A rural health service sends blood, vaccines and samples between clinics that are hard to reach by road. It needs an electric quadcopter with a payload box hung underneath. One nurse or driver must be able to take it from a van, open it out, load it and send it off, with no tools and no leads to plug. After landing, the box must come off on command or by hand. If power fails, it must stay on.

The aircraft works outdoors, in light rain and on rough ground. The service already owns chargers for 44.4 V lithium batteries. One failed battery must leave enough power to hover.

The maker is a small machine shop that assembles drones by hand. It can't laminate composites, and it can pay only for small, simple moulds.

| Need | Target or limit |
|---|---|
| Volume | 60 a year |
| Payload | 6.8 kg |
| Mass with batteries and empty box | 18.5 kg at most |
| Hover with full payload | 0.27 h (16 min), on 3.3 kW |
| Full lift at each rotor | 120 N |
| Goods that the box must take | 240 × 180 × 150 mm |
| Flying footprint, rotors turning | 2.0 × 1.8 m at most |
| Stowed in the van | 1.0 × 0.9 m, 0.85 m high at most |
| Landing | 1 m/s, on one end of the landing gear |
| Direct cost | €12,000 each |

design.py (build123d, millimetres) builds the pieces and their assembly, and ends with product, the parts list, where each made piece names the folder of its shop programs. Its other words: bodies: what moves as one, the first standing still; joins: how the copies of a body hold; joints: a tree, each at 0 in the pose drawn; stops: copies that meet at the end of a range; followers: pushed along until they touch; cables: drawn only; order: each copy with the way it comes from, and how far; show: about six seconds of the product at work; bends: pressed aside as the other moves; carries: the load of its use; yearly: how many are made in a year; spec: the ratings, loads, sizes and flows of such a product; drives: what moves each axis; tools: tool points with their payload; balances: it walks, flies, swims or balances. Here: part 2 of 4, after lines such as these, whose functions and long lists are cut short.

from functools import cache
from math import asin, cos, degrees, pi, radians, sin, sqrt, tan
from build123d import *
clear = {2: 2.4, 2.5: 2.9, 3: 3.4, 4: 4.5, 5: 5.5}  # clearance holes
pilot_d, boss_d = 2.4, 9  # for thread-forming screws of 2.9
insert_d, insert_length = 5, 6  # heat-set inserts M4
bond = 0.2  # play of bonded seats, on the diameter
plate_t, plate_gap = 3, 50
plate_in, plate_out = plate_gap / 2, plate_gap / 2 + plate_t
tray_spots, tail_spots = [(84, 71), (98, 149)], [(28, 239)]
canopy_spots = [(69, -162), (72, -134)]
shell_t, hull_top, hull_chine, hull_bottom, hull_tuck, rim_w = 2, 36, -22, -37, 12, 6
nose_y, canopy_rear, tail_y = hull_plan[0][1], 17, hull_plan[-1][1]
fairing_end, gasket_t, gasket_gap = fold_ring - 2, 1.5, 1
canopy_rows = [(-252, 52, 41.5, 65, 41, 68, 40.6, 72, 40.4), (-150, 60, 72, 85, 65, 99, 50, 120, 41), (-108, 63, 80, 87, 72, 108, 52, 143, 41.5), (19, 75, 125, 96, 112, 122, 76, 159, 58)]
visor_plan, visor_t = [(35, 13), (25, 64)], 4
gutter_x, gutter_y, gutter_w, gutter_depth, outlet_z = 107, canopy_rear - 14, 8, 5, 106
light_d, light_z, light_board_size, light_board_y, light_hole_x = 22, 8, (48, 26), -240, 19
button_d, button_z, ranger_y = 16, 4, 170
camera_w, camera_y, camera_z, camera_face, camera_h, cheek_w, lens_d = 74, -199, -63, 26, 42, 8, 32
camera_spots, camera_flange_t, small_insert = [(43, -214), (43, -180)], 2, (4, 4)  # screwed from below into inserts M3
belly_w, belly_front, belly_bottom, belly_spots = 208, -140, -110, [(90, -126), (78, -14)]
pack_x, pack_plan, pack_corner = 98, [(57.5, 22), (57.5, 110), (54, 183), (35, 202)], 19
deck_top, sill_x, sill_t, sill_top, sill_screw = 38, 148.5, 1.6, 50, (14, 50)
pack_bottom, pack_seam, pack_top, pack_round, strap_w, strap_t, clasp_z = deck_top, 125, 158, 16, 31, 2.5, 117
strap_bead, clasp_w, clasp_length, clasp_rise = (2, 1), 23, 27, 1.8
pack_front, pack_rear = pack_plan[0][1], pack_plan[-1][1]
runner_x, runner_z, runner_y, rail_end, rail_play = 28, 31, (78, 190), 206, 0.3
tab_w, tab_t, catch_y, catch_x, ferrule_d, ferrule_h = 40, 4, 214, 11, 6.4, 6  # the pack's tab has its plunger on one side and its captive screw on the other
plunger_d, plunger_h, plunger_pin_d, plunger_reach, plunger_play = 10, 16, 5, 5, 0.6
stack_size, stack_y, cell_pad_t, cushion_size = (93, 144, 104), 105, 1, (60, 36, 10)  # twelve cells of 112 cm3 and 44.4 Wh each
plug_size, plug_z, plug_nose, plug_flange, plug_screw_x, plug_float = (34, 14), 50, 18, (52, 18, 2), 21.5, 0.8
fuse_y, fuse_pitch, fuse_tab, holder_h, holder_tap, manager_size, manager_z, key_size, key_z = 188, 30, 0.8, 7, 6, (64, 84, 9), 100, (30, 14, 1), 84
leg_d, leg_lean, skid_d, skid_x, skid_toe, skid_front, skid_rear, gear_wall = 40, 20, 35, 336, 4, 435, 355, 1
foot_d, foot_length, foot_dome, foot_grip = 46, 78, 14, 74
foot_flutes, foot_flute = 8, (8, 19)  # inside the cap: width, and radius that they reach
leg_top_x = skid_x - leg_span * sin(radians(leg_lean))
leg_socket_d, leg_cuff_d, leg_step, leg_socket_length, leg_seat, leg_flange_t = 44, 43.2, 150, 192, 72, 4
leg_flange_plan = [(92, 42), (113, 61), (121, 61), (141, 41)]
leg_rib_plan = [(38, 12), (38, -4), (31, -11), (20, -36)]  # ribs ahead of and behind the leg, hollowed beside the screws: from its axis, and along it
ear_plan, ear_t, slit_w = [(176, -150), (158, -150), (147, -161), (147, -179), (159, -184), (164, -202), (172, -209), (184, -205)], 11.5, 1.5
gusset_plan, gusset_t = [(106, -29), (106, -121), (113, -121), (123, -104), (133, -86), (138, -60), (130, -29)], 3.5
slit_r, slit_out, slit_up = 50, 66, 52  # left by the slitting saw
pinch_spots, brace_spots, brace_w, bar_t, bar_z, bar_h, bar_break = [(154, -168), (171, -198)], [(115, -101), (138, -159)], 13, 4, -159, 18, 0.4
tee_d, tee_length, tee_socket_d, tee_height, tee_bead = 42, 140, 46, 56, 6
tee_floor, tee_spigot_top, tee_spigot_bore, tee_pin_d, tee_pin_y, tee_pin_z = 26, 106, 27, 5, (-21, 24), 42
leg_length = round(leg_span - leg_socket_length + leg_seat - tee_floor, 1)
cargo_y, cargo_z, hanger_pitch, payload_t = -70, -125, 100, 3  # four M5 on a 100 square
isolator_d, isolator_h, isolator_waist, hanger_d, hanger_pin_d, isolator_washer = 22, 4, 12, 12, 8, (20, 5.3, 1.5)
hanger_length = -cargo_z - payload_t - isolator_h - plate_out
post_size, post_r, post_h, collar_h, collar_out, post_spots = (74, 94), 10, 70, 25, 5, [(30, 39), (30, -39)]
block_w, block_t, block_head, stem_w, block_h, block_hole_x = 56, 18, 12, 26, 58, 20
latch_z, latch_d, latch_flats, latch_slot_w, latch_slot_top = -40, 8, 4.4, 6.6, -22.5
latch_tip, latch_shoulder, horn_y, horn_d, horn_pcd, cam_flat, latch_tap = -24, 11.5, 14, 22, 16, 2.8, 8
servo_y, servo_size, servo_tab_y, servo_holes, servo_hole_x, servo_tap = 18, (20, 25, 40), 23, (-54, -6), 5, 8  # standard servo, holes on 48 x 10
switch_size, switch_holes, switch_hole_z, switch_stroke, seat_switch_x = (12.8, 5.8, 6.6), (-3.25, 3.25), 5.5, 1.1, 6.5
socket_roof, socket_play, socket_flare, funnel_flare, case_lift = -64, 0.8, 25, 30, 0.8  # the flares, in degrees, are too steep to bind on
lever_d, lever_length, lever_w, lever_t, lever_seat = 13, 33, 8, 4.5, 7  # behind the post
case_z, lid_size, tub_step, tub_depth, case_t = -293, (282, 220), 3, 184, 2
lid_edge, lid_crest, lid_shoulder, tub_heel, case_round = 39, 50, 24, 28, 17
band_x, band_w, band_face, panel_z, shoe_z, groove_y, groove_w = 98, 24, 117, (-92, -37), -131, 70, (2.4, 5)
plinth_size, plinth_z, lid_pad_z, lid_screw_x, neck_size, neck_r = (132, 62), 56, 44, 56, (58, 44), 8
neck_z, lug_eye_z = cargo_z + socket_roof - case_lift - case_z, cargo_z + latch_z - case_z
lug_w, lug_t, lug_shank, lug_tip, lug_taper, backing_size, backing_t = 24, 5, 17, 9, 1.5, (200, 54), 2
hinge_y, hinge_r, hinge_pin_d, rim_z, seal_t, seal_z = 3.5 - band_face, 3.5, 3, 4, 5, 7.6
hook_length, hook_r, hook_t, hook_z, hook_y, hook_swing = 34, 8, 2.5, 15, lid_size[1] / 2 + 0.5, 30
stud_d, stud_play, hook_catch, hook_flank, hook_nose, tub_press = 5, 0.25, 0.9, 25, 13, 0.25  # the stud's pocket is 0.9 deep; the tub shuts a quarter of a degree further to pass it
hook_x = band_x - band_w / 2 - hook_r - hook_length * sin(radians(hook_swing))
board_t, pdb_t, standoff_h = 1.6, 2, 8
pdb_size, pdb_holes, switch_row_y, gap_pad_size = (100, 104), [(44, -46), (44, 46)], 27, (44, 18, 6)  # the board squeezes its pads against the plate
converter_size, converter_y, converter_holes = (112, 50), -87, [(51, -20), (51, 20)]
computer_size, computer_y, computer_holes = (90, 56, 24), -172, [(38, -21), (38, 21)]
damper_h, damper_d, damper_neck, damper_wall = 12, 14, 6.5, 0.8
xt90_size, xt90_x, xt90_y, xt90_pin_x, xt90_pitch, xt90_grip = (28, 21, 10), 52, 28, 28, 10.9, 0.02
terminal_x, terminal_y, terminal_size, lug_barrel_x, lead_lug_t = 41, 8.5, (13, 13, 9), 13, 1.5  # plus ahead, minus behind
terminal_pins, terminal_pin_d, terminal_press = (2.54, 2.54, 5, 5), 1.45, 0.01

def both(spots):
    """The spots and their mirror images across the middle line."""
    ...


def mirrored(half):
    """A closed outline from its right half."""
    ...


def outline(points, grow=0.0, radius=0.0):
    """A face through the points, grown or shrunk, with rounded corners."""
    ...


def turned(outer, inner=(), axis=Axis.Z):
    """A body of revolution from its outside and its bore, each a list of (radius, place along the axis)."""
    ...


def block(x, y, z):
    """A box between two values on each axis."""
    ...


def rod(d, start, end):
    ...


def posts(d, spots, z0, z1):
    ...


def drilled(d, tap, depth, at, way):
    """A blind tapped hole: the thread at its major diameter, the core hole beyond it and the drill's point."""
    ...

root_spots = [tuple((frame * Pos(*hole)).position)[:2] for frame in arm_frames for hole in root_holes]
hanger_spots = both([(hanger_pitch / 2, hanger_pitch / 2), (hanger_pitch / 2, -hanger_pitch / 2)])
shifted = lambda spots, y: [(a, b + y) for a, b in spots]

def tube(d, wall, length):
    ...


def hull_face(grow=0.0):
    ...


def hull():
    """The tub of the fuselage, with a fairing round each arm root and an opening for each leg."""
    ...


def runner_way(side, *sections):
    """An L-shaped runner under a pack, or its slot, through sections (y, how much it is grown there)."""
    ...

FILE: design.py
def make_rear_hull():
    with BuildPart() as rear:
        add(hull())
        split(bisect_by=Plane.XZ.offset(-0.1), keep=Keep.BOTTOM)
        for x in (pack_x, -pack_x):  # room for the battery rails
            add(block((x - runner_x - 6, x + runner_x + 6), (190, tail_y), (plate_out + 0.5, hull_top)), mode=Mode.SUBTRACT)
        add(posts(boss_d, both(tail_spots), hull_top - 10, hull_top))
        add(posts(pilot_d, both(tail_spots), hull_top - 9, hull_top), mode=Mode.SUBTRACT)
        add(rod(button_d + 0.3, (0, tail_y - shell_t, button_z), (0, tail_y, button_z)), mode=Mode.SUBTRACT)
        add(block((-15, 15), (ranger_y - 8, ranger_y + 8), (hull_bottom, hull_bottom + shell_t)), mode=Mode.SUBTRACT)
        add(posts(clear[3], both([(20, ranger_y)]) + both([(60, 215)]), hull_bottom, hull_bottom + shell_t), mode=Mode.SUBTRACT)  # rangefinder, drains
    return rear.part


@cache
def canopy_body(inset):
    """Ruled from section to section, and trimmed to the hull's plan."""
    low = hull_top - 10
    with BuildPart() as body:
        for y, *values in canopy_rows:
            spine, bevel, hollow, rim = ((x - inset / 2, z - inset) for x, z in zip(values[::2], values[1::2]))
            with BuildSketch(Plane.XZ.offset(-y)):
                with BuildLine():
                    Polyline((-bevel[0], bevel[1]), (-spine[0], spine[1]), spine, bevel)
                    for side in (1, -1):
                        ThreePointArc(*[(side * x, z) for x, z in (bevel, hollow, rim)])
                    Polyline(rim, (rim[0], low), (-rim[0], low), (-rim[0], rim[1]))
                make_face()
        loft(ruled=True)
        with BuildSketch(Plane.XY.offset(hull_top + gasket_gap)):
            add(hull_face(-rim_w if inset else 0))
            split(bisect_by=Plane.XZ.offset(inset - canopy_rear), keep=Keep.TOP)
        extrude(amount=pack_top, mode=Mode.INTERSECT)
    return body.part


def make_canopy():
    (seam_y, _, _, seam_w), (end_y, _, end_z) = canopy_rows[1][:4], canopy_rows[-1][:3]
    rise = (end_z - canopy_rows[2][2]) / (end_y - canopy_rows[2][0])
    with BuildPart() as canopy:
        add(canopy_body(0))
        add(canopy_body(shell_t + 0.3), mode=Mode.SUBTRACT)
        # visor between the packs
        with BuildSketch(Plane((0, end_y, end_z - 0.3), x_dir=(1, 0, 0), z_dir=(0, -rise, 1))):
            with Locations((0, -end_y)):
                add(outline(mirrored(visor_plan), radius=4))
        extrude(amount=-visor_t)
        # seam across the spine and its bevels
        add(block((-seam_w - 1, seam_w + 1), (seam_y - 1.4, seam_y - 0.2), (hull_top + 8, pack_top)) - canopy_body(0.7), mode=Mode.SUBTRACT)
        # wells for the four screws
        with BuildPart():
            add(posts(11.5, both(canopy_spots), plate_out, pack_seam))
            add(canopy_body(0.8), mode=Mode.INTERSECT)
        add(posts(11.5, both(canopy_spots), plate_out, hull_top + 4))
        add(posts(8.2, both(canopy_spots), plate_out + 4, pack_seam) + posts(clear[4], both(canopy_spots), plate_out, pack_seam), mode=Mode.SUBTRACT)
        # seams along the bevels
        for side in (1, -1):
            line = [(side * row[3], row[0]) for row in canopy_rows]
            with BuildPart(mode=Mode.SUBTRACT):
                with BuildSketch(Plane.XY.offset(hull_top + 8)):
                    add(outline([*[(x + side * 0.4, y) for x, y in line], *[(x + side * 1.6, y) for x, y in line[::-1]]]))
                extrude(amount=pack_top)
                add(canopy_body(0.7), mode=Mode.SUBTRACT)
        # slots in the shoulders: gutters that drain over the side, closed underneath
        for grow, depth, mode in ((shell_t, gutter_depth + shell_t, Mode.ADD), (0, gutter_depth, Mode.SUBTRACT)):
            for side in (1, -1):
                with BuildPart(mode=mode):
                    with BuildSketch(Plane.XY.offset(canopy_rows[-1][-1] - 7 - grow)):
                        with Locations((side * (gutter_x + 30), gutter_y)):
                            SlotOverall(60 + 2 * grow, gutter_w + 2 * grow)
                    extrude(amount=60)
                    add(canopy_body(depth), mode=Mode.SUBTRACT)
                    if grow:
                        add(canopy_body(1.2), mode=Mode.INTERSECT)
        # air outlets in the rear wall, sheltered by the visor
        with BuildSketch(Plane.XZ.offset(-canopy_rear)):
            with Locations((0, outlet_z)), GridLocations(0, 8, 1, 3):
                SlotOverall(44, 4.5)
        extrude(amount=4, mode=Mode.SUBTRACT)
        # the rear wall clears the deck and the sockets; it laps the tray's sill and is screwed to it
        add(block((-sill_x - 0.8, sill_x + 0.8), (canopy_rear - 4, canopy_rear + 1), (hull_top, deck_top + 0.3)), mode=Mode.SUBTRACT)
        for side in (1, -1):
            x, z = side * sill_screw[0], sill_screw[1]
            add(block((side * pack_x - socket_w / 2 - 0.5, side * pack_x + socket_w / 2 + 0.5), (canopy_rear - 4, canopy_rear + 1), (hull_top, socket_top + 0.5)), mode=Mode.SUBTRACT)
            add(rod(boss_d, (x, sill_y, z), (x, canopy_rear - 1, z)))
            add(rod(clear[4], (x, sill_y, z), (x, canopy_rear, z)), mode=Mode.SUBTRACT)
    return canopy.part


def make_canopy_gasket():
    with BuildPart() as gasket:
        with BuildSketch():
            add(hull_face(-0.8))
            add(hull_face(-rim_w), mode=Mode.SUBTRACT)
            split(bisect_by=Plane.XZ.offset(-canopy_rear), keep=Keep.TOP)
        extrude(amount=gasket_t)
    return gasket.part


def make_sill_gasket():
    """Stuck inside the canopy's rear wall; it seals on the tray's sill and round both sockets."""
    with BuildPart() as gasket:
        with BuildSketch():
            for x, w, top in [(0, 2 * sill_x, sill_top), (0, sill_block[0], sill_block[2] + 1), *both([(pack_x, socket_w + 12, socket_top + 5)])]:
                with Locations((x, deck_top)):
                    Rectangle(w, top - deck_top, align=(Align.CENTER, Align.MIN))
            with Locations(*both([(pack_x, deck_top)])):
                Rectangle(socket_w - 0.6, 2 * (socket_top - deck_top - 0.3), mode=Mode.SUBTRACT)
            with Locations(*both([sill_screw])):
                Circle(boss_d / 2 + 0.2, mode=Mode.SUBTRACT)
        extrude(amount=gasket_t)
    return gasket.part


def make_belly_box():
    """Covers the payload hangers and holds the radios."""
    half, front = belly_w / 2, belly_front
    plan = [(half, 0), (half, front), (half - 30, front), (half - 34, front + 5)]
    with BuildPart() as belly:
        with BuildSketch(Plane.XY.offset(belly_bottom)):
            add(outline(mirrored(plan), radius=4))
        extrude(amount=hull_bottom - belly_bottom)
        chamfer(belly.faces().sort_by(Axis.Z)[0].edges(), 1.5)
        with BuildSketch(Plane.XY.offset(belly_bottom + shell_t)):
            add(outline(mirrored(plan), -shell_t, 2.5))
        extrude(amount=hull_bottom - belly_bottom, mode=Mode.SUBTRACT)
        for x, y in both(belly_spots):
            add(block((x - 6, x + 6), (front + 1, y + 6) if y < cargo_y else (y - 6, -1), (hull_bottom - 2.5, hull_bottom)))
        add(posts(clear[3], both(belly_spots), hull_bottom - 3, hull_bottom), mode=Mode.SUBTRACT)
        add(posts(8, both(belly_spots), belly_bottom, belly_bottom + shell_t), mode=Mode.SUBTRACT)
        add(posts(isolator_d + 2, shifted(hanger_spots, cargo_y) + [(0, cargo_y - 28)], belly_bottom, belly_bottom + shell_t), mode=Mode.SUBTRACT)
        with BuildSketch(Plane.XZ.offset(-front - 4)):  # louvres
            with Locations(*both([(53, belly_bottom + 27)])), GridLocations(0, 11, 1, 4):
                SlotOverall(26, 3.5)
        extrude(amount=-4, mode=Mode.SUBTRACT)
        for x in (half - 21, half - 11, 11 - half, 21 - half):  # flutes of the two cheeks
            add(block((x - 1, x + 1), (front - 1, front + 0.8), (belly_bottom + 6, hull_bottom - 6)), mode=Mode.SUBTRACT)
    return belly.part


lens_outer = [(light_d / 2 - 1, -1), (light_d / 2, 0), (light_d / 2, shell_t), (light_d / 2 + 3, shell_t), (light_d / 2 + 3, shell_t + 2)]


def make_light_lens():
    with BuildPart() as lens:
        add(turned(lens_outer))
    return lens.part


def board(size, holes, thickness=board_t):
    with BuildPart() as pcb:
        with BuildSketch():
            RectangleRounded(*size, 3)
            with Locations(*both(holes)):
                Circle(1.6, mode=Mode.SUBTRACT)
        extrude(amount=thickness)
    return pcb.part


def make_distribution_board():
    with BuildPart() as pcb:
        add(board(pdb_size, pdb_holes, pdb_t))
        add(posts(3.8, both([(xt90_pin_x, end * xt90_y + y) for end in (1, -1) for y in (xt90_pitch / 2, -xt90_pitch / 2)]), 0, pdb_t), mode=Mode.SUBTRACT)
        with GridLocations(2 * terminal_x, 2 * terminal_y, 2, 2), GridLocations(*terminal_pins):
            Hole(terminal_pin_d / 2)
    return pcb.part


def make_converter_board():
    return board(converter_size, converter_holes)


def make_light_board():
    return board(light_board_size, [(light_hole_x, 0)])


# ---------------------------------------------------------------- battery packs
socket_w, socket_y, socket_top, socket_holes, shelf_w = 42, (-10, canopy_rear), plug_z + 11.5, both([(25, 3)]), 64
sill_y, sill_block = canopy_rear - shell_t - 0.3 - gasket_gap, (42, 8, sill_screw[1] + 6)  # the sill's rear face; width, depth and top of the block for the canopy's screws
plunger_spots, thumb_spots = ([(side * pack_x + x, catch_y) for side in (1, -1)] for x in (-catch_x, catch_x))


def make_battery_tray():
    """Rear deck with the packs' rails and the shelves of their sockets, which are bedded in sealant.
    A sill across its whole front stands 12 high inside the canopy's rear wall, and sends the deck's rain over the sides."""
    sill_front, (block_w, block_l, block_top) = sill_y - sill_t, sill_block
    with BuildPart() as tray:
        with BuildSketch(Plane.XY.offset(hull_top)):
            add(hull_face())
            split(bisect_by=Plane.XZ.offset(-canopy_rear - 0.4), keep=Keep.BOTTOM)
            for x, w, l in both([(pack_x, shelf_w, 31), (0, 2 * sill_x, canopy_rear + 1 - sill_front)]):
                with Locations((x, canopy_rear + 1 - l / 2)):
                    Rectangle(w, l)
        extrude(amount=deck_top - hull_top)
        add([block((-sill_x, sill_x), (sill_front, sill_y), (deck_top, sill_top)), block((-block_w / 2, block_w / 2), (sill_y - block_l, sill_y), (sill_top - 6, block_top))])
        add(posts(13, both(tray_spots), plate_out, hull_top) + posts(11, thumb_spots, plate_out + 2, hull_top))
        for x in (pack_x, -pack_x):
            # a kerb round the shelf's front and inner side sends any drip outboard
            add(block((x - shelf_w / 2, x + shelf_w / 2), (canopy_rear - 30, sill_front), (deck_top, deck_top + 3)))
            add(block((x - shelf_w / 2 + 1.5 * (x > 0), x + shelf_w / 2 - 1.5 * (x < 0)), (canopy_rear - 28.5, sill_front), (deck_top, deck_top + 3)), mode=Mode.SUBTRACT)
            add(block((x - socket_w / 2 - 0.3, x + socket_w / 2 + 0.3), (sill_front, sill_y), (deck_top, sill_top)), mode=Mode.SUBTRACT)
            add(posts(7, [(x + a, b) for a, b in socket_holes], hull_top - 6, hull_top))
            add(posts(pilot_d, [(x + a, b) for a, b in socket_holes], hull_top - 6, deck_top), mode=Mode.SUBTRACT)
            for side in (1, -1):
                add(block((x + side * (runner_x - 1) - 6.5, x + side * (runner_x - 1) + 6.5), (runner_y[0] - 2, rail_end), (plate_out, hull_top)))
                with Locations((x, 0, 0)):  # the slot flares at the rail's mouth and again at the tail
                    add(runner_way(side, (runner_y[0], rail_play), (rail_end - 8, rail_play), (rail_end, 1.3), (tail_y - 14, 1.3), (tail_y + 1, 3)), mode=Mode.SUBTRACT)
        for x, y in plunger_spots:  # a ramp lifts the pack's plunger, which then drops into its hole
            add(block((x - 6, x + 6), (y - 6, tail_y), (plate_out + 2.5, hull_top)))
            with BuildSketch(Plane.YZ.offset(x)):
                add(outline([(y + 9, deck_top), (tail_y, deck_top), (tail_y, deck_top - plunger_reach - 0.6)]))
            extrude(amount=plunger_pin_d / 2 + 1.5, both=True, mode=Mode.SUBTRACT)
        add(posts(plunger_pin_d + plunger_play, plunger_spots, plate_out, deck_top) + posts(clear[3], both(tail_spots), hull_top, deck_top), mode=Mode.SUBTRACT)
        add(posts(8.2, both(tray_spots), plate_out + 4, deck_top) + posts(clear[4], both(tray_spots), plate_out, deck_top), mode=Mode.SUBTRACT)
        add(posts(insert_d, thumb_spots, deck_top - insert_length, deck_top) + posts(4.2, thumb_spots, plate_out, deck_top), mode=Mode.SUBTRACT)
        for x, z in both([sill_screw]):
            add([rod(insert_d, (x, sill_y - insert_length, z), (x, sill_y, z)), rod(4.2, (x, sill_y - block_l + 0.8, z), (x, sill_y, z))], mode=Mode.SUBTRACT)
    return tray.part


def pack_face(grow=0.0):
    return outline(mirrored(pack_plan), grow, pack_corner + grow)


def plug_way(play, y):
    (w, h), z = plug_size, plug_z
    return block((-w / 2 - play, w / 2 + play), y, (z - h / 2 - play, z + h / 2 + play))


stack_front, stack_rear = stack_y - stack_size[1] / 2, stack_y + stack_size[1] / 2


def make_pack_shell():
    """A lip inside its rim locates the lid and turns the rain."""
    with BuildPart() as shell:
        with BuildSketch(Plane.XY.offset(pack_bottom)):
            add(pack_face())
        extrude(amount=pack_seam - pack_bottom)
        chamfer(shell.faces().sort_by(Axis.Z)[-1].edges(), 0.7)
        with BuildSketch(Plane.XY.offset(pack_bottom + shell_t)):
            add(pack_face(-shell_t))
        extrude(amount=pack_seam, mode=Mode.SUBTRACT)
        for inset, rise in ((shell_t, -2), (shell_t + 0.3, 4)):
            with BuildSketch(Plane.XY.offset(pack_seam)):
                add(pack_face(-inset))
                add(pack_face(-shell_t - 1.7), mode=Mode.SUBTRACT)
            extrude(amount=rise)
        add([runner_way(side, (runner_y[0], -0.9), (runner_y[0] + 6, 0), (runner_y[1], 0)) for side in (1, -1)])
        with BuildSketch(Plane.XY.offset(key_z - 8)):  # buttresses behind the stack's end plate
            add(pack_face(-1))
            with Locations(*both([(manager_size[0] / 2 + 14, stack_rear + 15)])):
                Rectangle(24, 30, mode=Mode.INTERSECT)
        extrude(amount=40)
        with BuildSketch(Plane.XY.offset(pack_bottom)):
            with Locations((0, catch_y - 5)):
                RectangleRounded(tab_w, 28, 8)
            add(pack_face(-1), mode=Mode.SUBTRACT)
        extrude(amount=tab_t)
        add([*posts(plunger_d + 5, [(-catch_x, catch_y)], pack_bottom, pack_bottom + plunger_h - 2), block((-catch_x - 2, 2 - catch_x), (pack_rear - 1, catch_y), (pack_bottom, pack_bottom + 11))])
        add(posts(plunger_d + bond, [(-catch_x, catch_y)], pack_bottom, pack_seam) + posts(ferrule_d, [(catch_x, catch_y)], pack_bottom, pack_seam), mode=Mode.SUBTRACT)
        for y, way in ((pack_front, 1), (pack_rear, -1)):
            add(rod(10, (0, y + way, clasp_z), (0, y + way * 7.5, clasp_z)))
            add(rod(insert_d, (0, y, clasp_z), (0, y + way * insert_length, clasp_z)), mode=Mode.SUBTRACT)
        for x in (plug_screw_x, -plug_screw_x):
            add(rod(7.5, (x, pack_front + 1, plug_z), (x, pack_front + 9.2, plug_z)))
            add(rod(pilot_d, (x, pack_front, plug_z), (x, pack_front + 8.2, plug_z)), mode=Mode.SUBTRACT)
        add(plug_way(0.2, (pack_front, pack_front + shell_t)), mode=Mode.SUBTRACT)
        add(rod(4, (0, pack_rear - shell_t, key_z), (0, pack_rear, key_z)), mode=Mode.SUBTRACT)  # lead of the key
    return shell.part


def pack_dome(grow):
    with BuildPart() as dome:
        with BuildSketch(Plane.XY.offset(pack_seam)):
            add(pack_face(grow))
        extrude(amount=pack_top - pack_seam + grow)
        fillet(dome.faces().sort_by(Axis.Z)[-1].edges(), pack_round + grow)
    return dome.part


def strap_side(rise):
    with BuildSketch(Plane.YZ) as side:
        with Locations(((pack_front + pack_rear) / 2, pack_seam)):
            Rectangle(pack_rear - pack_front + 2 * rise, pack_top - pack_seam + rise, align=(Align.CENTER, Align.MIN))
        fillet(side.vertices().group_by(Axis.Y)[-1], pack_round + rise - 0.5)
    return side.sketch


def make_pack_lid():
    """A strap with beaded edges runs over it and ends in a screwed clasp at each end; the front clasp stands proud of it."""
    with BuildPart() as lid:
        extrude(strap_side(strap_t + clasp_rise), clasp_w / 2, both=True)
        split(bisect_by=Plane.XZ.offset(-pack_front - clasp_length), keep=Keep.TOP)
        for side in (1, -1):
            extrude(strap_side(strap_t + strap_bead[1]).moved(Pos(side * strap_w / 2, 0, 0)), strap_bead[0], dir=(-side, 0, 0))
        extrude(strap_side(strap_t), strap_w / 2, both=True)
        add(pack_dome(0))
        add(pack_dome(-shell_t), mode=Mode.SUBTRACT)
        for y in (pack_front, pack_rear + strap_t):
            with BuildSketch(Plane.XZ.offset(-y)):
                add(outline(mirrored([(strap_w / 2, pack_seam + 8), (strap_w / 2, clasp_z - 9)]), radius=6))
                with Locations((0, clasp_z)):
                    Circle(clear[4] / 2, mode=Mode.SUBTRACT)
            extrude(amount=strap_t)
        with BuildSketch(Plane.XZ.offset(strap_t - pack_front)):  # collar round the front screw
            with Locations((0, clasp_z)):
                Circle(7.5)
                Circle(5, mode=Mode.SUBTRACT)
        extrude(amount=1.2)
    return lid.part


def make_cell_stack():
    """Twelve pouch cells that lie flat, with heat plates between them; they swell upward, into the cushions under the lid."""
    w, l, h = stack_size
    with BuildPart() as stack:
        with BuildSketch(Plane.XZ):
            with Locations((0, h / 2)):
                with GridLocations(0, h / 12, 1, 12):
                    RectangleRounded(w, h / 12 - 0.3, 3)
                Rectangle(w - 8, h)
        extrude(amount=l / 2, both=True)
    return stack.part


fuse_spots = [(0, fuse_pitch / 2), (0, -fuse_pitch / 2)]


def make_fuse_holder():
    """Insulating base with two blind brass nuts."""
    with BuildPart() as holder:
        with BuildSketch():
            RectangleRounded(14, fuse_pitch + 14, 3)
        extrude(amount=holder_h)
        with Locations((0, 0, holder_h)):
            Box(14, 16, 8, mode=Mode.SUBTRACT)
        add(posts(5, fuse_spots, holder_h - holder_tap, holder_h), mode=Mode.SUBTRACT)
    return holder.part


def make_pack_fuse():
    with BuildPart() as fuse:
        with BuildSketch():
            SlotOverall(fuse_pitch + 11.5, 11.5, rotation=90)
            with GridLocations(0, fuse_pitch, 1, 2):
                Circle(2.65, mode=Mode.SUBTRACT)
        extrude(amount=fuse_tab)
        Box(12, 15, 7)
    return fuse.part


def make_pack_plug():
    """Two power blades and the data pins, which mate last: a pack that is not home is not heard, and the aircraft does not arm.
    Its flange lies outside the wall, so that mating presses it onto its seat."""
    (w, h, t), face = plug_flange, pack_front - plug_flange[2]
    with BuildPart() as plug:
        add(plug_way(0, (face - plug_nose, pack_front + 6)))
        chamfer(plug.faces().sort_by(Axis.Y)[0].edges(), 2)
        add(block((-w / 2, w / 2), (face, pack_front), (plug_z - h / 2, plug_z + h / 2)))
        add([rod(3.2, (x, face, plug_z), (x, pack_front, plug_z)) for x in (plug_screw_x, -plug_screw_x)], mode=Mode.SUBTRACT)
    return plug.part


def make_pack_socket():
    """Its contacts float with the plug, which neither bottoms in it nor hangs on it."""
    with BuildPart() as socket:
        add(block((-socket_w / 2, socket_w / 2), socket_y, (deck_top, socket_top)))
        add(plug_way(plug_float, (pack_front - plug_flange[2] - plug_nose - 2, socket_y[1])), mode=Mode.SUBTRACT)
        chamfer(socket.faces().sort_by(Axis.Y)[-1].inner_wires()[0].edges(), 1.5)
        add(block((-29, 29), (-2, 8), (deck_top, deck_top + 2.5)))
        add(posts(3.2, socket_holes, deck_top, deck_top + 2.5), mode=Mode.SUBTRACT)
    return socket.part


# ---------------------------------------------------------------- landing gear
leg_axis = Pos(leg_top_x, 0, -plate_out) * Rot(0, -leg_lean, 0)  # z runs up the leg, from under the plate
leg_holes = [(x, y) for x, y in root_spots if x > 0]
leg_play, leg_lead_in = 0.06, 0.5


def leg_bore(stock=0.0, beyond=0.0):
    core, floor = leg_d / 2 - 0.6, leg_seat - leg_socket_length
    seat = core if stock else (leg_d + leg_play) / 2
    mouth = [(seat, -leg_socket_length - beyond)] if stock else [(seat + leg_lead_in, -leg_socket_length), (seat, leg_lead_in - leg_socket_length)]
    return split(leg_axis * turned([*mouth, (seat, floor), (core, floor), (core, 12)]), Plane.XY.offset(-plate_out - leg_flange_t), Keep.BOTTOM, mode=Mode.PRIVATE)


def leg_casting(stock=0.0):
    """The socket of the left leg without its holes and slit; the right one is the same piece, turned."""
    r, cuff = leg_socket_d / 2, leg_cuff_d / 2
    with BuildPart() as socket:
        add(leg_axis * turned([(cuff - 0.5, -leg_socket_length), (cuff, -leg_socket_length + 3), (cuff, -leg_step), (r + 1, -leg_step), (r + 1, -leg_step + 4), (r, -leg_step + 6), (r, 12)]))
        with BuildSketch(Plane(leg_axis * Plane.YZ.location)):
            add(outline(mirrored(leg_rib_plan), radius=3))
        extrude(amount=gusset_t / 2, both=True)
        split(bisect_by=Plane.XY.offset(-plate_out + stock), keep=Keep.BOTTOM)
        with BuildSketch(Plane.XY.offset(-plate_out - leg_flange_t)):
            add(outline([*leg_flange_plan, *[(x, -y) for x, y in leg_flange_plan[::-1]]], radius=5))
        extrude(amount=leg_flange_t + stock)
        for plan, thick in ((ear_plan, ear_t), (gusset_plan, gusset_t)):
            with BuildSketch(Plane.XZ):
                add(outline(plan, radius=3))
            extrude(amount=thick / 2, both=True)
        on_tube = lambda edge: abs(Vector(*tuple((leg_axis.inverse() * Pos(edge @ 0.5)).position)[:2]).length - r) < 0.01
        on_gusset = lambda edge: abs(abs(edge.center().Y) - gusset_t / 2) < 0.01
        on_rib = lambda edge: abs(abs((leg_axis.inverse() * Pos(edge @ 0.5)).position.X) - gusset_t / 2) < 0.01
        on_flange = lambda edge: abs(edge.center().Z + plate_out + leg_flange_t) < 0.01
        gusset_toe = lambda edge: on_tube(edge) and edge.length < gusset_t + 1 and abs(edge.center().Y) < 0.01 and edge.center().Z > gusset_plan[1][1]
        fillet(socket.edges().filter_by(lambda e: on_tube(e) + on_gusset(e) + on_rib(e) + on_flange(e) > 1 or gusset_toe(e)), 1)
        add(leg_bore(stock), mode=Mode.SUBTRACT)
    return socket.part


def make_leg_socket():
    with BuildPart() as socket:
        add(leg_casting())
        with BuildSketch(Plane(leg_axis * Plane.XZ.location)):
            SlotCenterPoint((-slit_out, -leg_socket_length), (-slit_out, slit_up - leg_socket_length), 2 * slit_r)
        extrude(amount=slit_w / 2, both=True, mode=Mode.SUBTRACT)
        add([rod(clear[4], (x, -ear_t, z), (x, ear_t, z)) for x, z in [*pinch_spots, brace_spots[0]]], mode=Mode.SUBTRACT)
        add(posts(clear[4], leg_holes, -plate_out - leg_flange_t, -plate_out), mode=Mode.SUBTRACT)
    return socket.part


def make_leg_tube():
    with BuildPart() as leg:
        add(tube(leg_d, gear_wall, leg_length))
        add(rod(tee_pin_d, (0, -leg_d, tee_pin_z - tee_floor), (0, leg_d, tee_pin_z - tee_floor)), mode=Mode.SUBTRACT)
    return leg.part


def make_skid_tube():
    return tube(skid_d, gear_wall, skid_front + skid_rear)


def cross_member_blank():
    (x, z), top, bottom = pinch_spots[0], bar_z + bar_h / 2, bar_z - bar_h / 2
    with BuildPart() as bar:
        with BuildSketch():
            add(outline(mirrored([(x + 3, top), (x + 8, z - 7), (x - 10, z - 9), (x - 17, bottom)]), radius=4))
            with Locations(*both([(x, z), brace_spots[1]])):
                Circle(clear[4] / 2, mode=Mode.SUBTRACT)
        extrude(amount=bar_t)
    return bar.part


def make_cross_member():
    with BuildPart() as bar:
        add(cross_member_blank())
        chamfer([edge for face in bar.faces().filter_by(Plane.XY) for edge in face.outer_wire().edges()], bar_break)
    return bar.part


brace_run = Vector(brace_spots[1]) - Vector(brace_spots[0])


def make_leg_brace():
    with BuildPart() as brace:
        with BuildSketch():
            SlotCenterToCenter(brace_run.length, brace_w)
            with GridLocations(brace_run.length, 0, 2, 1):
                Circle(clear[4] / 2, mode=Mode.SUBTRACT)
        extrude(amount=bar_t)
    return brace.part


tee_rake = asin(sin(radians(skid_toe)) * sin(radians(leg_lean)))


def make_skid_tee():
    """Bonded on the skid. The leg is bonded between its collar and its long spigot, which takes the bending, and pinned from behind."""
    aft, r, half, spigot = Vector(0, cos(tee_rake), sin(tee_rake)), tee_d / 2, tee_length / 2, leg_d / 2 - gear_wall - bond / 2
    with BuildPart() as tee:
        with BuildSketch():
            Ellipse(tee_d / 2 - 1, 40)
        with BuildSketch(Plane.XY.offset(26)):
            Ellipse(tee_socket_d / 2, 27)
        with BuildSketch(Plane.XY.offset(tee_height)):
            Ellipse(tee_socket_d / 2, tee_socket_d / 2 + 0.1)
        loft()
        with Locations(Plane((0, 0, 0), z_dir=aft)):
            end = [(r - 1.5, half), (r + 0.6, half - 2), (r + 0.6, half - tee_bead), (r, half - tee_bead - 1)]
            add(turned([*[(a, -b) for a, b in end], *end[::-1]]))
        add(rod(skid_d + bond, -aft * tee_length, aft * tee_length), mode=Mode.SUBTRACT)
        add(turned([(leg_d / 2 + bond / 2, tee_floor), (leg_d / 2 + bond / 2, tee_height - 0.8), (leg_d / 2 + 0.9, tee_height)]), mode=Mode.SUBTRACT)
        add(turned([(spigot, tee_floor), (spigot, tee_spigot_top - 3), (spigot - 1.5, tee_spigot_top)], [(tee_spigot_bore / 2, tee_floor), (tee_spigot_bore / 2, tee_height), (spigot - 3, tee_spigot_top)]))
        add(rod(tee_pin_d, (0, tee_pin_y[0], tee_pin_z), (0, leg_d, tee_pin_z)), mode=Mode.SUBTRACT)
    return tee.part

def make_skid_cap():
    """Stretched over the skid's end, which it grips with the ribs between its flutes."""
    r = foot_d / 2
    with BuildPart() as cap:
        with BuildSketch(Plane.XZ) as half:
            with BuildLine():
                Polyline((0, foot_dome), (0, -foot_length), (r - 3, -foot_length), (r, -foot_length + 7), (r, foot_dome / 2))
                TangentArc((0, foot_dome), (r, foot_dome / 2), tangent=(1, 0))
            make_face()
            fillet(half.vertices().group_by(Axis.X)[-1].sort_by(Axis.Y)[-1], 10)
        revolve(axis=Axis.Z)
        add(turned([(skid_d / 2 - 0.5, -foot_length), (skid_d / 2 - 0.5, foot_grip - foot_length), (skid_d / 2 - 2, foot_grip - foot_length), (skid_d / 2 - 3, 3), (6, foot_dome - 6)]), mode=Mode.SUBTRACT)
        w, reach = foot_flute
        with BuildSketch(Plane.XY.offset(-foot_length)):
            with PolarLocations(reach - w / 2, foot_flutes):
                Circle(w / 2)
        extrude(amount=foot_grip, mode=Mode.SUBTRACT)
    return cap.part


# ---------------------------------------------------------------- cargo post and latch
hanger_pin = 2 * isolator_h + payload_t
hanger_outer = [(hanger_pin_d / 2 - 0.5, -hanger_pin), (hanger_pin_d / 2, 0.5 - hanger_pin), (hanger_pin_d / 2, 0), (isolator_d / 2 - 1, 0), (isolator_d / 2 - 1, 2), (hanger_d / 2, 2),
                (hanger_d / 2, hanger_length - 0.4), (hanger_d / 2 - 0.4, hanger_length)]
hanger_tap = 12.5


def make_payload_hanger():
    with BuildPart() as hanger:
        add(turned(hanger_outer))
        add([drilled(5, hanger_tap, 3, (0, 0, -hanger_pin), (0, 0, 1)), drilled(5, hanger_tap, 3, (0, 0, hanger_length), (0, 0, -1))], mode=Mode.SUBTRACT)
    return hanger.part


def make_isolator():
    with BuildPart() as half:
        add(turned([(isolator_waist / 2, -payload_t / 2), (isolator_waist / 2, 0), (isolator_d / 2, 0), (isolator_d / 2 - 1, isolator_h)], [(hanger_pin_d / 2, -payload_t / 2), (hanger_pin_d / 2, isolator_h)]))
    return half.part


def make_payload_plate():
    with BuildPart() as plate:
        with BuildSketch():
            RectangleRounded(hanger_pitch + 22, hanger_pitch + 22, 11)
            with Locations(*both([(hanger_pitch / 2 + 11, 0)])):
                RectangleRounded(42, 64, 10, mode=Mode.SUBTRACT)
            for d, spots in ((isolator_waist, hanger_spots), (clear[5], both([(block_hole_x, 0)])), (clear[3], both(post_spots)), (24, [(0, -28), (0, 28)])):
                with Locations(*spots):
                    Circle(d / 2, mode=Mode.SUBTRACT)
        extrude(amount=payload_t)
    return plate.part


servo_spots = both([(servo_hole_x, z) for z in servo_holes])


def block_outline():
    with BuildSketch() as face:
        Polygon(*mirrored([(stem_w / 2, -block_h), (stem_w / 2, -block_head), (block_w / 2, -block_head), (block_w / 2, 0)]), align=None)
        fillet(face.vertices().filter_by(lambda v: abs(v.X) < stem_w and v.Y > -block_h + 1), 7)
    return face.sketch


latch_r = latch_d / 2 - 0.015  # f7 in H8
# Tips of the two switches' plungers: on the latch pin, and in the slot on the lug
pin_switch, seat_switch = (0, -(block_t + switch_size[1]) / 2, latch_z + latch_r), (seat_switch_x, (latch_slot_w - switch_size[1]) / 2, latch_z + lug_tip)
switch_spots = lambda tip: [(tip[0] + x, tip[2] + switch_hole_z) for x in switch_holes]


def make_latch_block():
    """The lug hangs on the pin, in a slot so wide that it can lean without binding."""
    half = block_t / 2
    with BuildPart() as body:
        with BuildSketch(Plane.XZ):
            add(block_outline())
        extrude(amount=half, both=True)
        add(block((-block_w, block_w), (-latch_slot_w / 2, latch_slot_w / 2), (-block_h, latch_slot_top)), mode=Mode.SUBTRACT)
        add(rod(latch_d, (0, -half, latch_z), (0, half, latch_z)), mode=Mode.SUBTRACT)
        for x in (servo_hole_x, -servo_hole_x):
            add([rod(3, (x, 0, servo_holes[0]), (x, half, servo_holes[0])), drilled(3, servo_tap, 2, (x, half, servo_holes[1]), (0, -1, 0))], mode=Mode.SUBTRACT)
        add([rod(2, (x, -half, z), (x, 0, z)) for x, z in switch_spots(pin_switch)], mode=Mode.SUBTRACT)
        for x, z in switch_spots(seat_switch):
            add([rod(2, (x, 0, z), (x, half, z)), rod(4.2, (x, -half, z), (x, 0, z))], mode=Mode.SUBTRACT)
        add(posts(5, both([(block_hole_x, 0)]), -block_head - 7, 0), mode=Mode.SUBTRACT)
    return body.part


latch_outer = [(latch_r - 0.5, latch_tip), (latch_r, latch_tip + 0.5), (latch_r, block_t / 2 + 0.2), (5, block_t / 2 + 0.2), (5, latch_shoulder), (horn_d / 2, latch_shoulder), (horn_d / 2, horn_y)]
latch_gap, cam_end = 3.6, -block_t / 2 - 0.5


def make_latch_pin():
    """Its two flats pass the lug's keyhole after a quarter turn; the flat at its tip frees the switch and keys the lever."""
    with BuildPart() as pin:
        add(turned(latch_outer))
        for y in ((latch_flats / 2, latch_d), (-latch_d, -latch_flats / 2)):
            add(block((-latch_d, latch_d), y, (-latch_gap, latch_gap)), mode=Mode.SUBTRACT)
        add(block((-latch_d, -cam_flat), (-latch_d, latch_d), (latch_tip, cam_end)), mode=Mode.SUBTRACT)
        add(posts(clear[2.5], both([(horn_pcd / 2, 0)]), latch_shoulder, horn_y), mode=Mode.SUBTRACT)
        add(drilled(3, latch_tap, 2, (0, 0, latch_tip), (0, 0, 1)), mode=Mode.SUBTRACT)
    return pin.part


lever_face, lever_screw_z = -post_size[1] / 2 - 1.5, latch_tip - 3.5


def make_release_lever():
    """Turns the pin by hand, and the idle servo with it: level is locked, up is open."""
    with BuildPart() as lever:
        with BuildSketch(Plane.XY.offset(lever_face)):
            SlotCenterPoint((-lever_length / 2, 0), (0, 0), lever_w)
        extrude(amount=-lever_t)
        add(posts(lever_d, [(0, 0)], lever_face - lever_t, latch_tip + lever_seat))
        with BuildSketch(Plane.XY.offset(latch_tip)):
            Circle(latch_d / 2 + 0.1)
            with Locations((-cam_flat - 0.1 - latch_d / 2, 0)):
                Rectangle(latch_d, latch_d, mode=Mode.SUBTRACT)
        extrude(amount=lever_seat, mode=Mode.SUBTRACT)
        with Locations(Pos(0, 0, lever_face - lever_t) * Rot(180, 0, 0)):
            CounterBoreHole(clear[3] / 2, 3.2, lever_screw_z - lever_face + lever_t)
    return lever.part


def make_post_cover():
    """Its floor has a funnel that leads the lug into the block, and a flared socket that keys the case's neck.
    A case that hangs askew leans on the socket's roof, so that nothing grips it when the pin lets go."""
    (w, l), floor = post_size, -block_h - 0.5
    with BuildPart() as cover:
        with BuildSketch(Plane.XY.offset(-post_h)):
            RectangleRounded(w + 2 * collar_out, l + 2 * collar_out, post_r + collar_out)
        extrude(amount=collar_h)
        chamfer(cover.faces().sort_by(Axis.Z)[0].edges(), 6)
        chamfer(cover.faces().sort_by(Axis.Z)[-1].edges(), 3)
        with BuildSketch():
            RectangleRounded(w, l, post_r)
        extrude(amount=collar_h - post_h)
        with BuildSketch(Plane.XY.offset(-9)):
            RectangleRounded(w + 2, l + 2, post_r)
            RectangleRounded(w - 1.6, l - 1.6, post_r - 0.8, mode=Mode.SUBTRACT)
        extrude(amount=-2, mode=Mode.SUBTRACT)
        with BuildSketch():
            RectangleRounded(w - 2 * shell_t, l - 2 * shell_t, post_r - shell_t)
        extrude(amount=floor, mode=Mode.SUBTRACT)
        with BuildSketch(Plane.XY.offset(shell_t - post_h)):  # the floor is hollow round the socket, and drained
            RectangleRounded(w - 2 * shell_t, l - 2 * shell_t, post_r - shell_t)
            Rectangle(w, neck_size[1] + 14, mode=Mode.SUBTRACT)
        extrude(amount=floor + post_h - shell_t, mode=Mode.SUBTRACT)
        add(posts(clear[3], [(0, l / 2 - 8), (0, 8 - l / 2)], -post_h, floor), mode=Mode.SUBTRACT)
        for z in (10, 14):  # lines round the collar
            with BuildSketch(Plane.XY.offset(z - post_h)):
                RectangleRounded(w + 3 * collar_out, l + 3 * collar_out, post_r)
                RectangleRounded(w + 2 * collar_out - 1.4, l + 2 * collar_out - 1.4, post_r + collar_out - 0.7, mode=Mode.SUBTRACT)
            extrude(amount=1.2, mode=Mode.SUBTRACT)
        add(posts(boss_d + 2, both(post_spots), -14, 0))
        add(posts(pilot_d, both(post_spots), -9, 0), mode=Mode.SUBTRACT)
        for (a, b), radius, top, bottom, flare in (([size + 2 * socket_play for size in neck_size], neck_r + socket_play, socket_roof, -post_h, socket_flare),
                                                   ((lug_w + 1.4, latch_slot_w), 0.5, floor, socket_roof, funnel_flare)):
            for z in (top, bottom):
                grow = (top - z) * tan(radians(flare))
                with BuildSketch(Plane.XY.offset(z)):
                    RectangleRounded(a + 2 * grow, b + 2 * grow, radius + grow)
            loft(ruled=True, mode=Mode.SUBTRACT)
        add(rod(lever_d + 1.2, (0, l / 2 - 5, latch_z), (0, l, latch_z)), mode=Mode.SUBTRACT)
    return cover.part


def make_servo_case():
    w, l, h = servo_size
    with BuildPart() as servo:
        with BuildSketch(Plane.XZ.offset(-servo_y)):
            with Locations((0, sum(servo_holes) / 2)):
                RectangleRounded(w, h, 2)
        extrude(amount=-l)
        with BuildSketch(Plane.XZ.offset(-servo_tab_y)):
            with Locations((0, sum(servo_holes) / 2)):
                RectangleRounded(w - 2, servo_holes[1] - servo_holes[0] + 7, 2)
            with Locations(*servo_spots):
                Circle(clear[3] / 2, mode=Mode.SUBTRACT)
        extrude(amount=-2.5)
        add(rod(6.05, (0, servo_y, latch_z), (0, servo_y + 8, latch_z)), mode=Mode.SUBTRACT)
    return servo.part


def make_servo_horn():
    with BuildPart() as horn:
        add(turned([(horn_d / 2, horn_y), (horn_d / 2, servo_y - 0.5), (3, servo_y - 0.5), (3, servo_y + 8)]))
        add(posts(2.5, both([(horn_pcd / 2, 0)]), horn_y, servo_y), mode=Mode.SUBTRACT)
    return horn.part


def make_latch_switch():
    """About the tip of its plunger, as that is held in."""
    (w, t, h), bottom = switch_size, case_lift + 0.6
    with BuildPart() as switch:
        add(block((-w / 2, w / 2), (-t / 2, t / 2), (bottom, bottom + h)))
        add(block((-0.65, 0.65), (-1.55, 1.55), (bottom, bottom + 3.2)), mode=Mode.SUBTRACT)
        add([rod(2.2, (x, -t, switch_hole_z), (x, t, switch_hole_z)) for x in switch_holes], mode=Mode.SUBTRACT)
    return switch.part


def make_switch_plunger():
    """One springs out onto the flat of the opened pin, the other when the lug has gone."""
    with BuildPart() as plunger:
        Box(1.2, 3, 3.6, align=(Align.CENTER, Align.CENTER, Align.MIN))
    return plunger.part


# ---------------------------------------------------------------- case
lid_w, lid_l = lid_size[0] / 2, lid_size[1] / 2
crown_r = (lid_l**2 + (lid_crest - lid_edge) ** 2) / (2 * (lid_crest - lid_edge))
far = 200  # beyond the case


def case_face(grow):
    """The lid's plan, grown or shrunk."""
    with BuildSketch() as face:
        RectangleRounded(2 * (lid_w + grow), 2 * (lid_l + grow), case_round + grow)
    return face.sketch


@cache
def tub_body(grow):
    with BuildPart() as body:
        with BuildSketch(Plane.XZ):
            RectangleRounded(2 * (lid_w + grow), 2 * (tub_depth + grow), tub_heel + grow)
        extrude(amount=lid_l + grow, both=True)
        fillet(body.faces().filter_by(Plane.XZ).edges(), case_round + grow)
        split(bisect_by=Plane.XY.offset(rim_z), keep=Keep.BOTTOM)
    return body.part


@cache
def lid_body(grow):
    with BuildPart() as body:
        with BuildSketch(Plane.XZ):
            with Locations((0, lid_crest - far / 2)):
                RectangleRounded(2 * (lid_w + grow), far + 2 * grow, lid_shoulder + grow)
        revolve(axis=Axis((0, 0, lid_crest - crown_r), (1, 0, 0)))
        add(block((-far, far), (-lid_l - grow, lid_l + grow), (-40, far)), mode=Mode.INTERSECT)
        fillet(body.faces().filter_by(Plane.XZ).edges().filter_by(lambda e: e.center().Z > -39), case_round + grow)
        split(bisect_by=Plane.XY, keep=Keep.TOP)
    return body.part


def bands(inset, z0, z1):
    """The two ribs that run round the case, between two heights."""
    y, bottom = band_face - inset, inset - tub_depth - 4
    with BuildPart() as ribs:
        with BuildSketch(Plane.YZ.offset(band_x - band_w / 2 + inset)) as side:
            with BuildLine():
                Polyline((-y, lid_edge + 3 - inset), (-y, bottom), (y, bottom), (y, lid_edge + 3 - inset))
                ThreePointArc((y, lid_edge + 3 - inset), (0, lid_crest + 5 - inset), (-y, lid_edge + 3 - inset))
            make_face()
            fillet(side.vertices(), 15 - inset)
        extrude(amount=band_w - 2 * inset)
        chamfer(ribs.faces().filter_by(Plane.YZ).edges(), 1.5)
        mirror(about=Plane.YZ)
        add(block((-far, far), (-far, far), (z0, z1)), mode=Mode.INTERSECT)
    return ribs.part


def knuckles(strips, z):
    """Hinge knuckles in the front ribs: (the knuckles, the room that they need in the other half)."""
    spans = [(x + a, x + b) for x in (band_x, -band_x) for a, b in strips]
    return ([rod(2 * hinge_r, (a, hinge_y, 0), (b, hinge_y, 0)) for a, b in spans],
            [block((a - 0.3, b + 0.3), (-far, hinge_y + hinge_r + 0.3), z) for a, b in spans])


tub_knuckles = knuckles([(-5.7, 5.7)], (-1, hinge_r + 0.3))
lid_knuckles = knuckles([(-band_w / 2, -6), (6, band_w / 2)], (-hinge_r - 0.3, 1))
hinge_holes = lambda d: [rod(d, (x - band_w / 2, hinge_y, 0), (x + band_w / 2, hinge_y, 0)) for x in (band_x, -band_x)]


def hook_seats(z, face):
    """Bosses in the rear wall for the shoulder screws of the hooks: (bosses, holes)."""
    return ([rod(13, (x, face - 9, z), (x, face, z)) for x in (hook_x, -hook_x)],
            [rod(insert_d, (x, face - insert_length, z), (x, face, z)) for x in (hook_x, -hook_x)])


def make_case_tub():
    with BuildPart() as tub:
        for inset, mode in ((0, Mode.ADD), (case_t, Mode.SUBTRACT)):
            with BuildPart(mode=mode):
                add(tub_body(-tub_step - inset) & block((-far, far), (-far, far), (-far, rim_z - inset)))
                add(tub_body(-0.5 - inset) & block((-far, far), (-far, far), (-far, shoe_z - inset)))
                add(tub_body(-0.5 - inset) & block((-band_x, band_x), (-far, far), (panel_z[0] + inset, panel_z[1] - inset)))
                add(bands(inset, -far, -14 if inset else -1.3))
        with BuildSketch(Plane.XY.offset(rim_z)):
            add(case_face(-tub_step - 5))
        extrude(amount=-2 * case_t, mode=Mode.SUBTRACT)
        with BuildSketch(Plane.XY.offset(panel_z[0])):  # seam under the raised panel
            Rectangle(2 * band_x - band_w, 2 * far)
            add(case_face(-tub_step - 0.8), mode=Mode.SUBTRACT)
        extrude(amount=-2.5, mode=Mode.SUBTRACT)
        add(lid_knuckles[1], mode=Mode.SUBTRACT)
        add(tub_knuckles[0])
        add(hinge_holes(hinge_pin_d + 0.25), mode=Mode.SUBTRACT)
        bosses, holes = hook_seats(hook_z - hook_length, hook_y - stud_play)
        add(bosses)
        add(holes, mode=Mode.SUBTRACT)
    return tub.part


def make_case_lid():
    with BuildPart() as lid:
        add(lid_body(0))
        for x, ys, w in (((-band_x, band_x), (groove_y, -groove_y), groove_w[0]), *[(x, (groove_y, 0, -groove_y), groove_w[1]) for x in ((band_x, far), (-far, -band_x))]):
            add([block(x, (y - w / 2, y + w / 2), (12, far)) - lid_body(-0.9) for y in ys], mode=Mode.SUBTRACT)
        add(bands(0, 0, far))
        for y in (groove_y, -groove_y):  # joints of the ribs
            add(block((-far, far), (y - 0.6, y + 0.6), (lid_crest + 1.3, far)), mode=Mode.SUBTRACT)
        add([lid_body(-case_t - 0.2), bands(case_t, 14, far)], mode=Mode.SUBTRACT)
        with BuildSketch(Plane.XY.offset(seal_z)):  # ledge for the seal
            add(case_face(-1))
            add(case_face(-tub_step - 6), mode=Mode.SUBTRACT)
        extrude(amount=2)
        add(block((-backing_size[0] / 2, backing_size[0] / 2), (-plinth_size[1] / 2, plinth_size[1] / 2), (lid_pad_z, lid_crest - 2)))
        for size, radius, top in ((plinth_size, neck_r, plinth_z), (neck_size, neck_r, neck_z)):
            with BuildSketch(Plane.XY.offset(lid_pad_z + 1)):
                RectangleRounded(*size, radius)
            extrude(amount=top - lid_pad_z - 1)
            chamfer(lid.faces().sort_by(Axis.Z)[-1].edges(), 1)
        with BuildSketch(Plane.XY.offset(lid_pad_z)):
            RectangleRounded(plinth_size[0] - 5, plinth_size[1] - 5, neck_r - 2.5)
            RectangleRounded(*neck_size, neck_r, mode=Mode.SUBTRACT)
            with Locations(*both([(lid_screw_x + 2, 0)])):
                Rectangle(16, 12, mode=Mode.SUBTRACT)
        extrude(amount=plinth_z - 2.5 - lid_pad_z, mode=Mode.SUBTRACT)
        with BuildSketch(Plane.XY.offset(lid_pad_z)):
            RectangleRounded(neck_size[0] - 5, neck_size[1] - 5, neck_r - 2.5)
        extrude(amount=neck_z - 4 - lid_pad_z, mode=Mode.SUBTRACT)
        add(block((-lug_shank / 2 - 0.15, lug_shank / 2 + 0.15), (-lug_t / 2 - 0.15, lug_t / 2 + 0.15), (lid_pad_z, neck_z)), mode=Mode.SUBTRACT)
        add(posts(clear[4], both([(lid_screw_x, 0)]), lid_pad_z, plinth_z) + posts(8.4, both([(lid_screw_x, 0)]), plinth_z - 3, plinth_z), mode=Mode.SUBTRACT)
        add(tub_knuckles[1], mode=Mode.SUBTRACT)
        add(lid_knuckles[0])
        add(hinge_holes(hinge_pin_d), mode=Mode.SUBTRACT)
        bosses, holes = hook_seats(hook_z, hook_y)
        add(bosses)
        add(holes, mode=Mode.SUBTRACT)
    return lid.part


def make_case_seal():
    with BuildPart() as seal:
        with BuildSketch():
            add(case_face(-tub_step))
            add(case_face(-tub_step - 5.5), mode=Mode.SUBTRACT)
        extrude(amount=seal_t)
    return seal.part


keyhole_d, keyhole_w, lug_pin_d = latch_d + 0.3, latch_flats + 0.5, 5
lug_foot, lug_pin_z, keyhole_z = lid_pad_z - backing_t, lid_pad_z - backing_t - lug_pin_d / 2, lug_eye_z - 0.22


def lug_blank():
    top, shoulder = lug_eye_z + lug_tip, neck_z + 0.5
    with BuildPart() as lug:
        with BuildSketch():
            Polygon(*mirrored([(lug_shank / 2 - 2, lug_pin_z - 9), (lug_shank / 2, lug_pin_z - 7), (lug_shank / 2, shoulder), (lug_w / 2, shoulder), (lug_w / 2, top - 3), (lug_w / 2 - 3, top),
                               (keyhole_w / 2 + 1.5, top), (keyhole_w / 2, top - 2), (keyhole_w / 2, keyhole_z)]), align=None)
            with Locations((0, keyhole_z - case_lift / 2)):
                SlotCenterToCenter(case_lift, keyhole_d, 90, mode=Mode.SUBTRACT)
            with Locations((0, lug_pin_z)):
                Circle(lug_pin_d / 2, mode=Mode.SUBTRACT)
        extrude(amount=lug_t)
    return lug.part


def make_case_lug():
    """A cross pin under the backing plate carries the case; its keyhole hangs on the latch pin, and its tip is tapered to find the slot."""
    top = lug_eye_z + lug_tip
    with BuildPart() as lug:
        add(lug_blank())
        with BuildSketch(Plane.YZ):
            for z, way in ((0, 1), (lug_t, -1)):
                add(outline([(top - lug_taper / tan(radians(30)), z), (top, z), (top, z + way * lug_taper)]))
        extrude(amount=lug_w, both=True, mode=Mode.SUBTRACT)
    return lug.part


def make_backing_plate():
    with BuildPart() as plate:
        with BuildSketch():
            RectangleRounded(*backing_size, 6)
            Rectangle(lug_shank + 0.4, lug_t + 0.4, mode=Mode.SUBTRACT)
            with Locations(*both([(lid_screw_x, 0)])):
                Circle(clear[4] / 2, mode=Mode.SUBTRACT)
            with Locations(*both([(78, 0)])):
                RectangleRounded(26, 32, 8, mode=Mode.SUBTRACT)
        extrude(amount=backing_t)
    return plate.part


def make_case_hook():
    """Swings on the lid. Its nose lifts the tub's stud against the seal and drops it into a pocket, where seal and load keep it."""
    r = stud_d / 2 + 0.1
    seat, crest = r - stud_d / 2 - hook_length, hook_catch - hook_length - stud_d / 2
    foot_x, foot_z = -r * sin(radians(hook_flank)), seat - r * cos(radians(hook_flank))
    with BuildPart() as hook:
        with BuildSketch():
            SlotCenterPoint((0, -hook_length / 2), (0, 0), 2 * hook_r)
            with Locations((-hook_nose / 2 + 1, (crest - hook_length - hook_r) / 2)):
                RectangleRounded(hook_nose + 2, crest + hook_length + hook_r, 2)
            Circle(r, mode=Mode.SUBTRACT)
            with Locations((0, seat + hook_catch / 2 + 0.1)):
                SlotCenterToCenter(hook_catch + 0.2, 2 * r, 90, mode=Mode.SUBTRACT)
            add(outline([(0, seat), (foot_x, foot_z), (foot_x - (crest - foot_z) / tan(radians(hook_flank)), crest), (-hook_nose - 1, crest),
                         (-hook_nose - 1, seat + 7), (0, seat + hook_catch + 0.2 + r)]), mode=Mode.SUBTRACT)
        extrude(amount=hook_t)
    return hook.part


# ---------------------------------------------------------------- bought units
camera_socket, camera_duct_x, trunnion_bore = (camera_w / 2 - cheek_w / 2, 22, 12), camera_w / 2 - 2, 8


def make_camera_yoke():
    """The aircraft's lead ends in a socket behind one cheek; the camera's own fine lead runs on through that cheek and the hollow trunnion."""
    (x, y, z), top = camera_socket, hull_bottom - camera_z
    with BuildPart() as yoke:
        with BuildSketch(Plane.YZ) as side:
            add(outline([(-camera_face + 1, top), (-camera_face + 1, -25), (22, -25), (22, top)]))
            fillet(side.vertices().group_by(Axis.Y)[0], 6)
        extrude(amount=camera_w / 2, both=True)
        chamfer(yoke.faces().filter_by(Plane.YZ).edges().filter_by(lambda e: e.center().Z < top - 1), 2)
        add(block((cheek_w - camera_w / 2, camera_w / 2 - cheek_w), (-40, 40), (-40, camera_h / 2 + 0.6)), mode=Mode.SUBTRACT)
        add(rod(12.05, (3 - camera_w / 2, 0, 0), (camera_w / 2 - 3, 0, 0)), mode=Mode.SUBTRACT)
        add(rod(4, (x, y - 7, z), (x, y, z)), mode=Mode.SUBTRACT)
        with BuildSketch(Plane.YZ.offset(camera_duct_x)):
            SlotCenterPoint((y / 2 - 3.5, z / 2), (0, 0), 5)
        extrude(amount=1, both=True, mode=Mode.SUBTRACT)
        with BuildSketch(Plane.XY.offset(top)):
            with Locations((0, (camera_spots[0][1] + camera_spots[1][1]) / 2 - camera_y)):
                RectangleRounded(2 * camera_spots[0][0] + 10, camera_spots[1][1] - camera_spots[0][1] + 10, 4)
            with Locations(*shifted(both(camera_spots), -camera_y)):
                Circle(clear[3] / 2, mode=Mode.SUBTRACT)
        extrude(amount=-camera_flange_t)
    return yoke.part


def make_camera_head():
    half, r = camera_w / 2 - cheek_w - 0.4, camera_h / 2
    with BuildPart() as head:
        with BuildSketch(Plane.YZ) as side:
            Circle(r)
            Rectangle(camera_face, camera_h, align=(Align.MAX, Align.CENTER))
            fillet(side.vertices().group_by(Axis.X)[0], 2)
        extrude(amount=half, both=True)
        add([rod(12, (3 - camera_w / 2, 0, 0), (camera_w / 2 - 3, 0, 0)), rod(lens_d, (0, -camera_face - 3, 2), (0, 0, 2))])
        add([rod(lens_d - 5, (0, -camera_face - 3, 2), (0, 5 - camera_face, 2)), rod(trunnion_bore, (half - 8, 0, 0), (camera_w / 2, 0, 0))], mode=Mode.SUBTRACT)
    return head.part


def make_camera_lens():
    with BuildPart() as lens:
        add(turned([(lens_d / 2 - 2.5, 0), (lens_d / 2 - 2.5, 2), (7, 3.5)]))
    return lens.part


def make_unit(size, holes=(), radius=3):
    """A boxed unit with tapped holes M3 in its underside."""
    with BuildPart() as unit:
        with BuildSketch():
            RectangleRounded(*size[:2], radius)
        extrude(amount=size[2])
        if holes:
            add(posts(3, holes, 0, 6), mode=Mode.SUBTRACT)
    return unit.part


def make_computer():
    with BuildPart() as computer:
        add(make_unit(computer_size, both(computer_holes)))
        with Locations((0, 0, computer_size[2])), GridLocations(6, 0, 11, 1):
            Box(3.5, computer_size[1], 16, mode=Mode.SUBTRACT)
    return computer.part


def make_flight_controller():
    with BuildPart() as pilot:
        add(make_unit((44, 94, 17)))
        with Locations((0, 0, 17)):
            add(make_unit((38, 38, 14)))
        with Locations((0, 0, 8.5)), GridLocations(12, 94, 3, 2), Locations((0, 0, 3.5), (0, 0, -3.5)):  # keyed sockets
            Box(9.5, 1, 4.4, mode=Mode.SUBTRACT)
        with Locations((22, -20, 8.5)):  # second power input
            Box(1, 9.5, 4.4, mode=Mode.SUBTRACT)
    return pilot.part


def make_damper():
    """A hollow ball with a groove at each end. Four carry the controller at 18 Hz, well under the rotors' 40."""
    end = [(4, -plate_t - 1.5), (5, -plate_t), (damper_neck / 2, -plate_t), (damper_neck / 2, 0), (5, 0), (5, 1.5)]
    with BuildPart() as damper:
        with Locations((0, 0, damper_h / 2)):
            Sphere(damper_d / 2)
        add(block((-9, 9), (-9, 9), (1, damper_h - 1)), mode=Mode.INTERSECT)
        add([turned(end), turned([(r, damper_h - z) for r, z in end[::-1]])])
        with Locations((0, 0, damper_h / 2)):
            Sphere(damper_d / 2 - damper_wall, mode=Mode.SUBTRACT)
        Hole(2)
    return damper.part


def make_arm_socket():
    """XT90, lying; its mouth looks along +x."""
    l, w, h = xt90_size
    with BuildPart() as socket:
        add(block((-l, 0), (-w / 2, w / 2), (0, h)))
        chamfer(socket.edges().filter_by(Axis.X).group_by(Axis.Y)[-1], 2)
        add(block((-10, 0), (-w / 2 + 1, w / 2 - 2), (1, h - 1)), mode=Mode.SUBTRACT)
    return socket.part


def make_arm_plug():
    _, w, h = xt90_size
    with BuildPart() as plug:
        add([block((0, 13), (-w / 2, w / 2), (0, h)), block((-10, 0), (-w / 2 + 1, w / 2 - 2), (1 - xt90_grip, h - 1 + xt90_grip))])
    return plug.part


def make_pack_terminal():
    with BuildPart() as terminal:
        add(make_unit(terminal_size, radius=0.5))
        add(posts(6, [(0, 0)], 1, terminal_size[2]), mode=Mode.SUBTRACT)
        with BuildSketch():
            with GridLocations(*terminal_pins):
                Circle((terminal_pin_d + terminal_press) / 2)
        extrude(amount=-3.5)
    return terminal.part
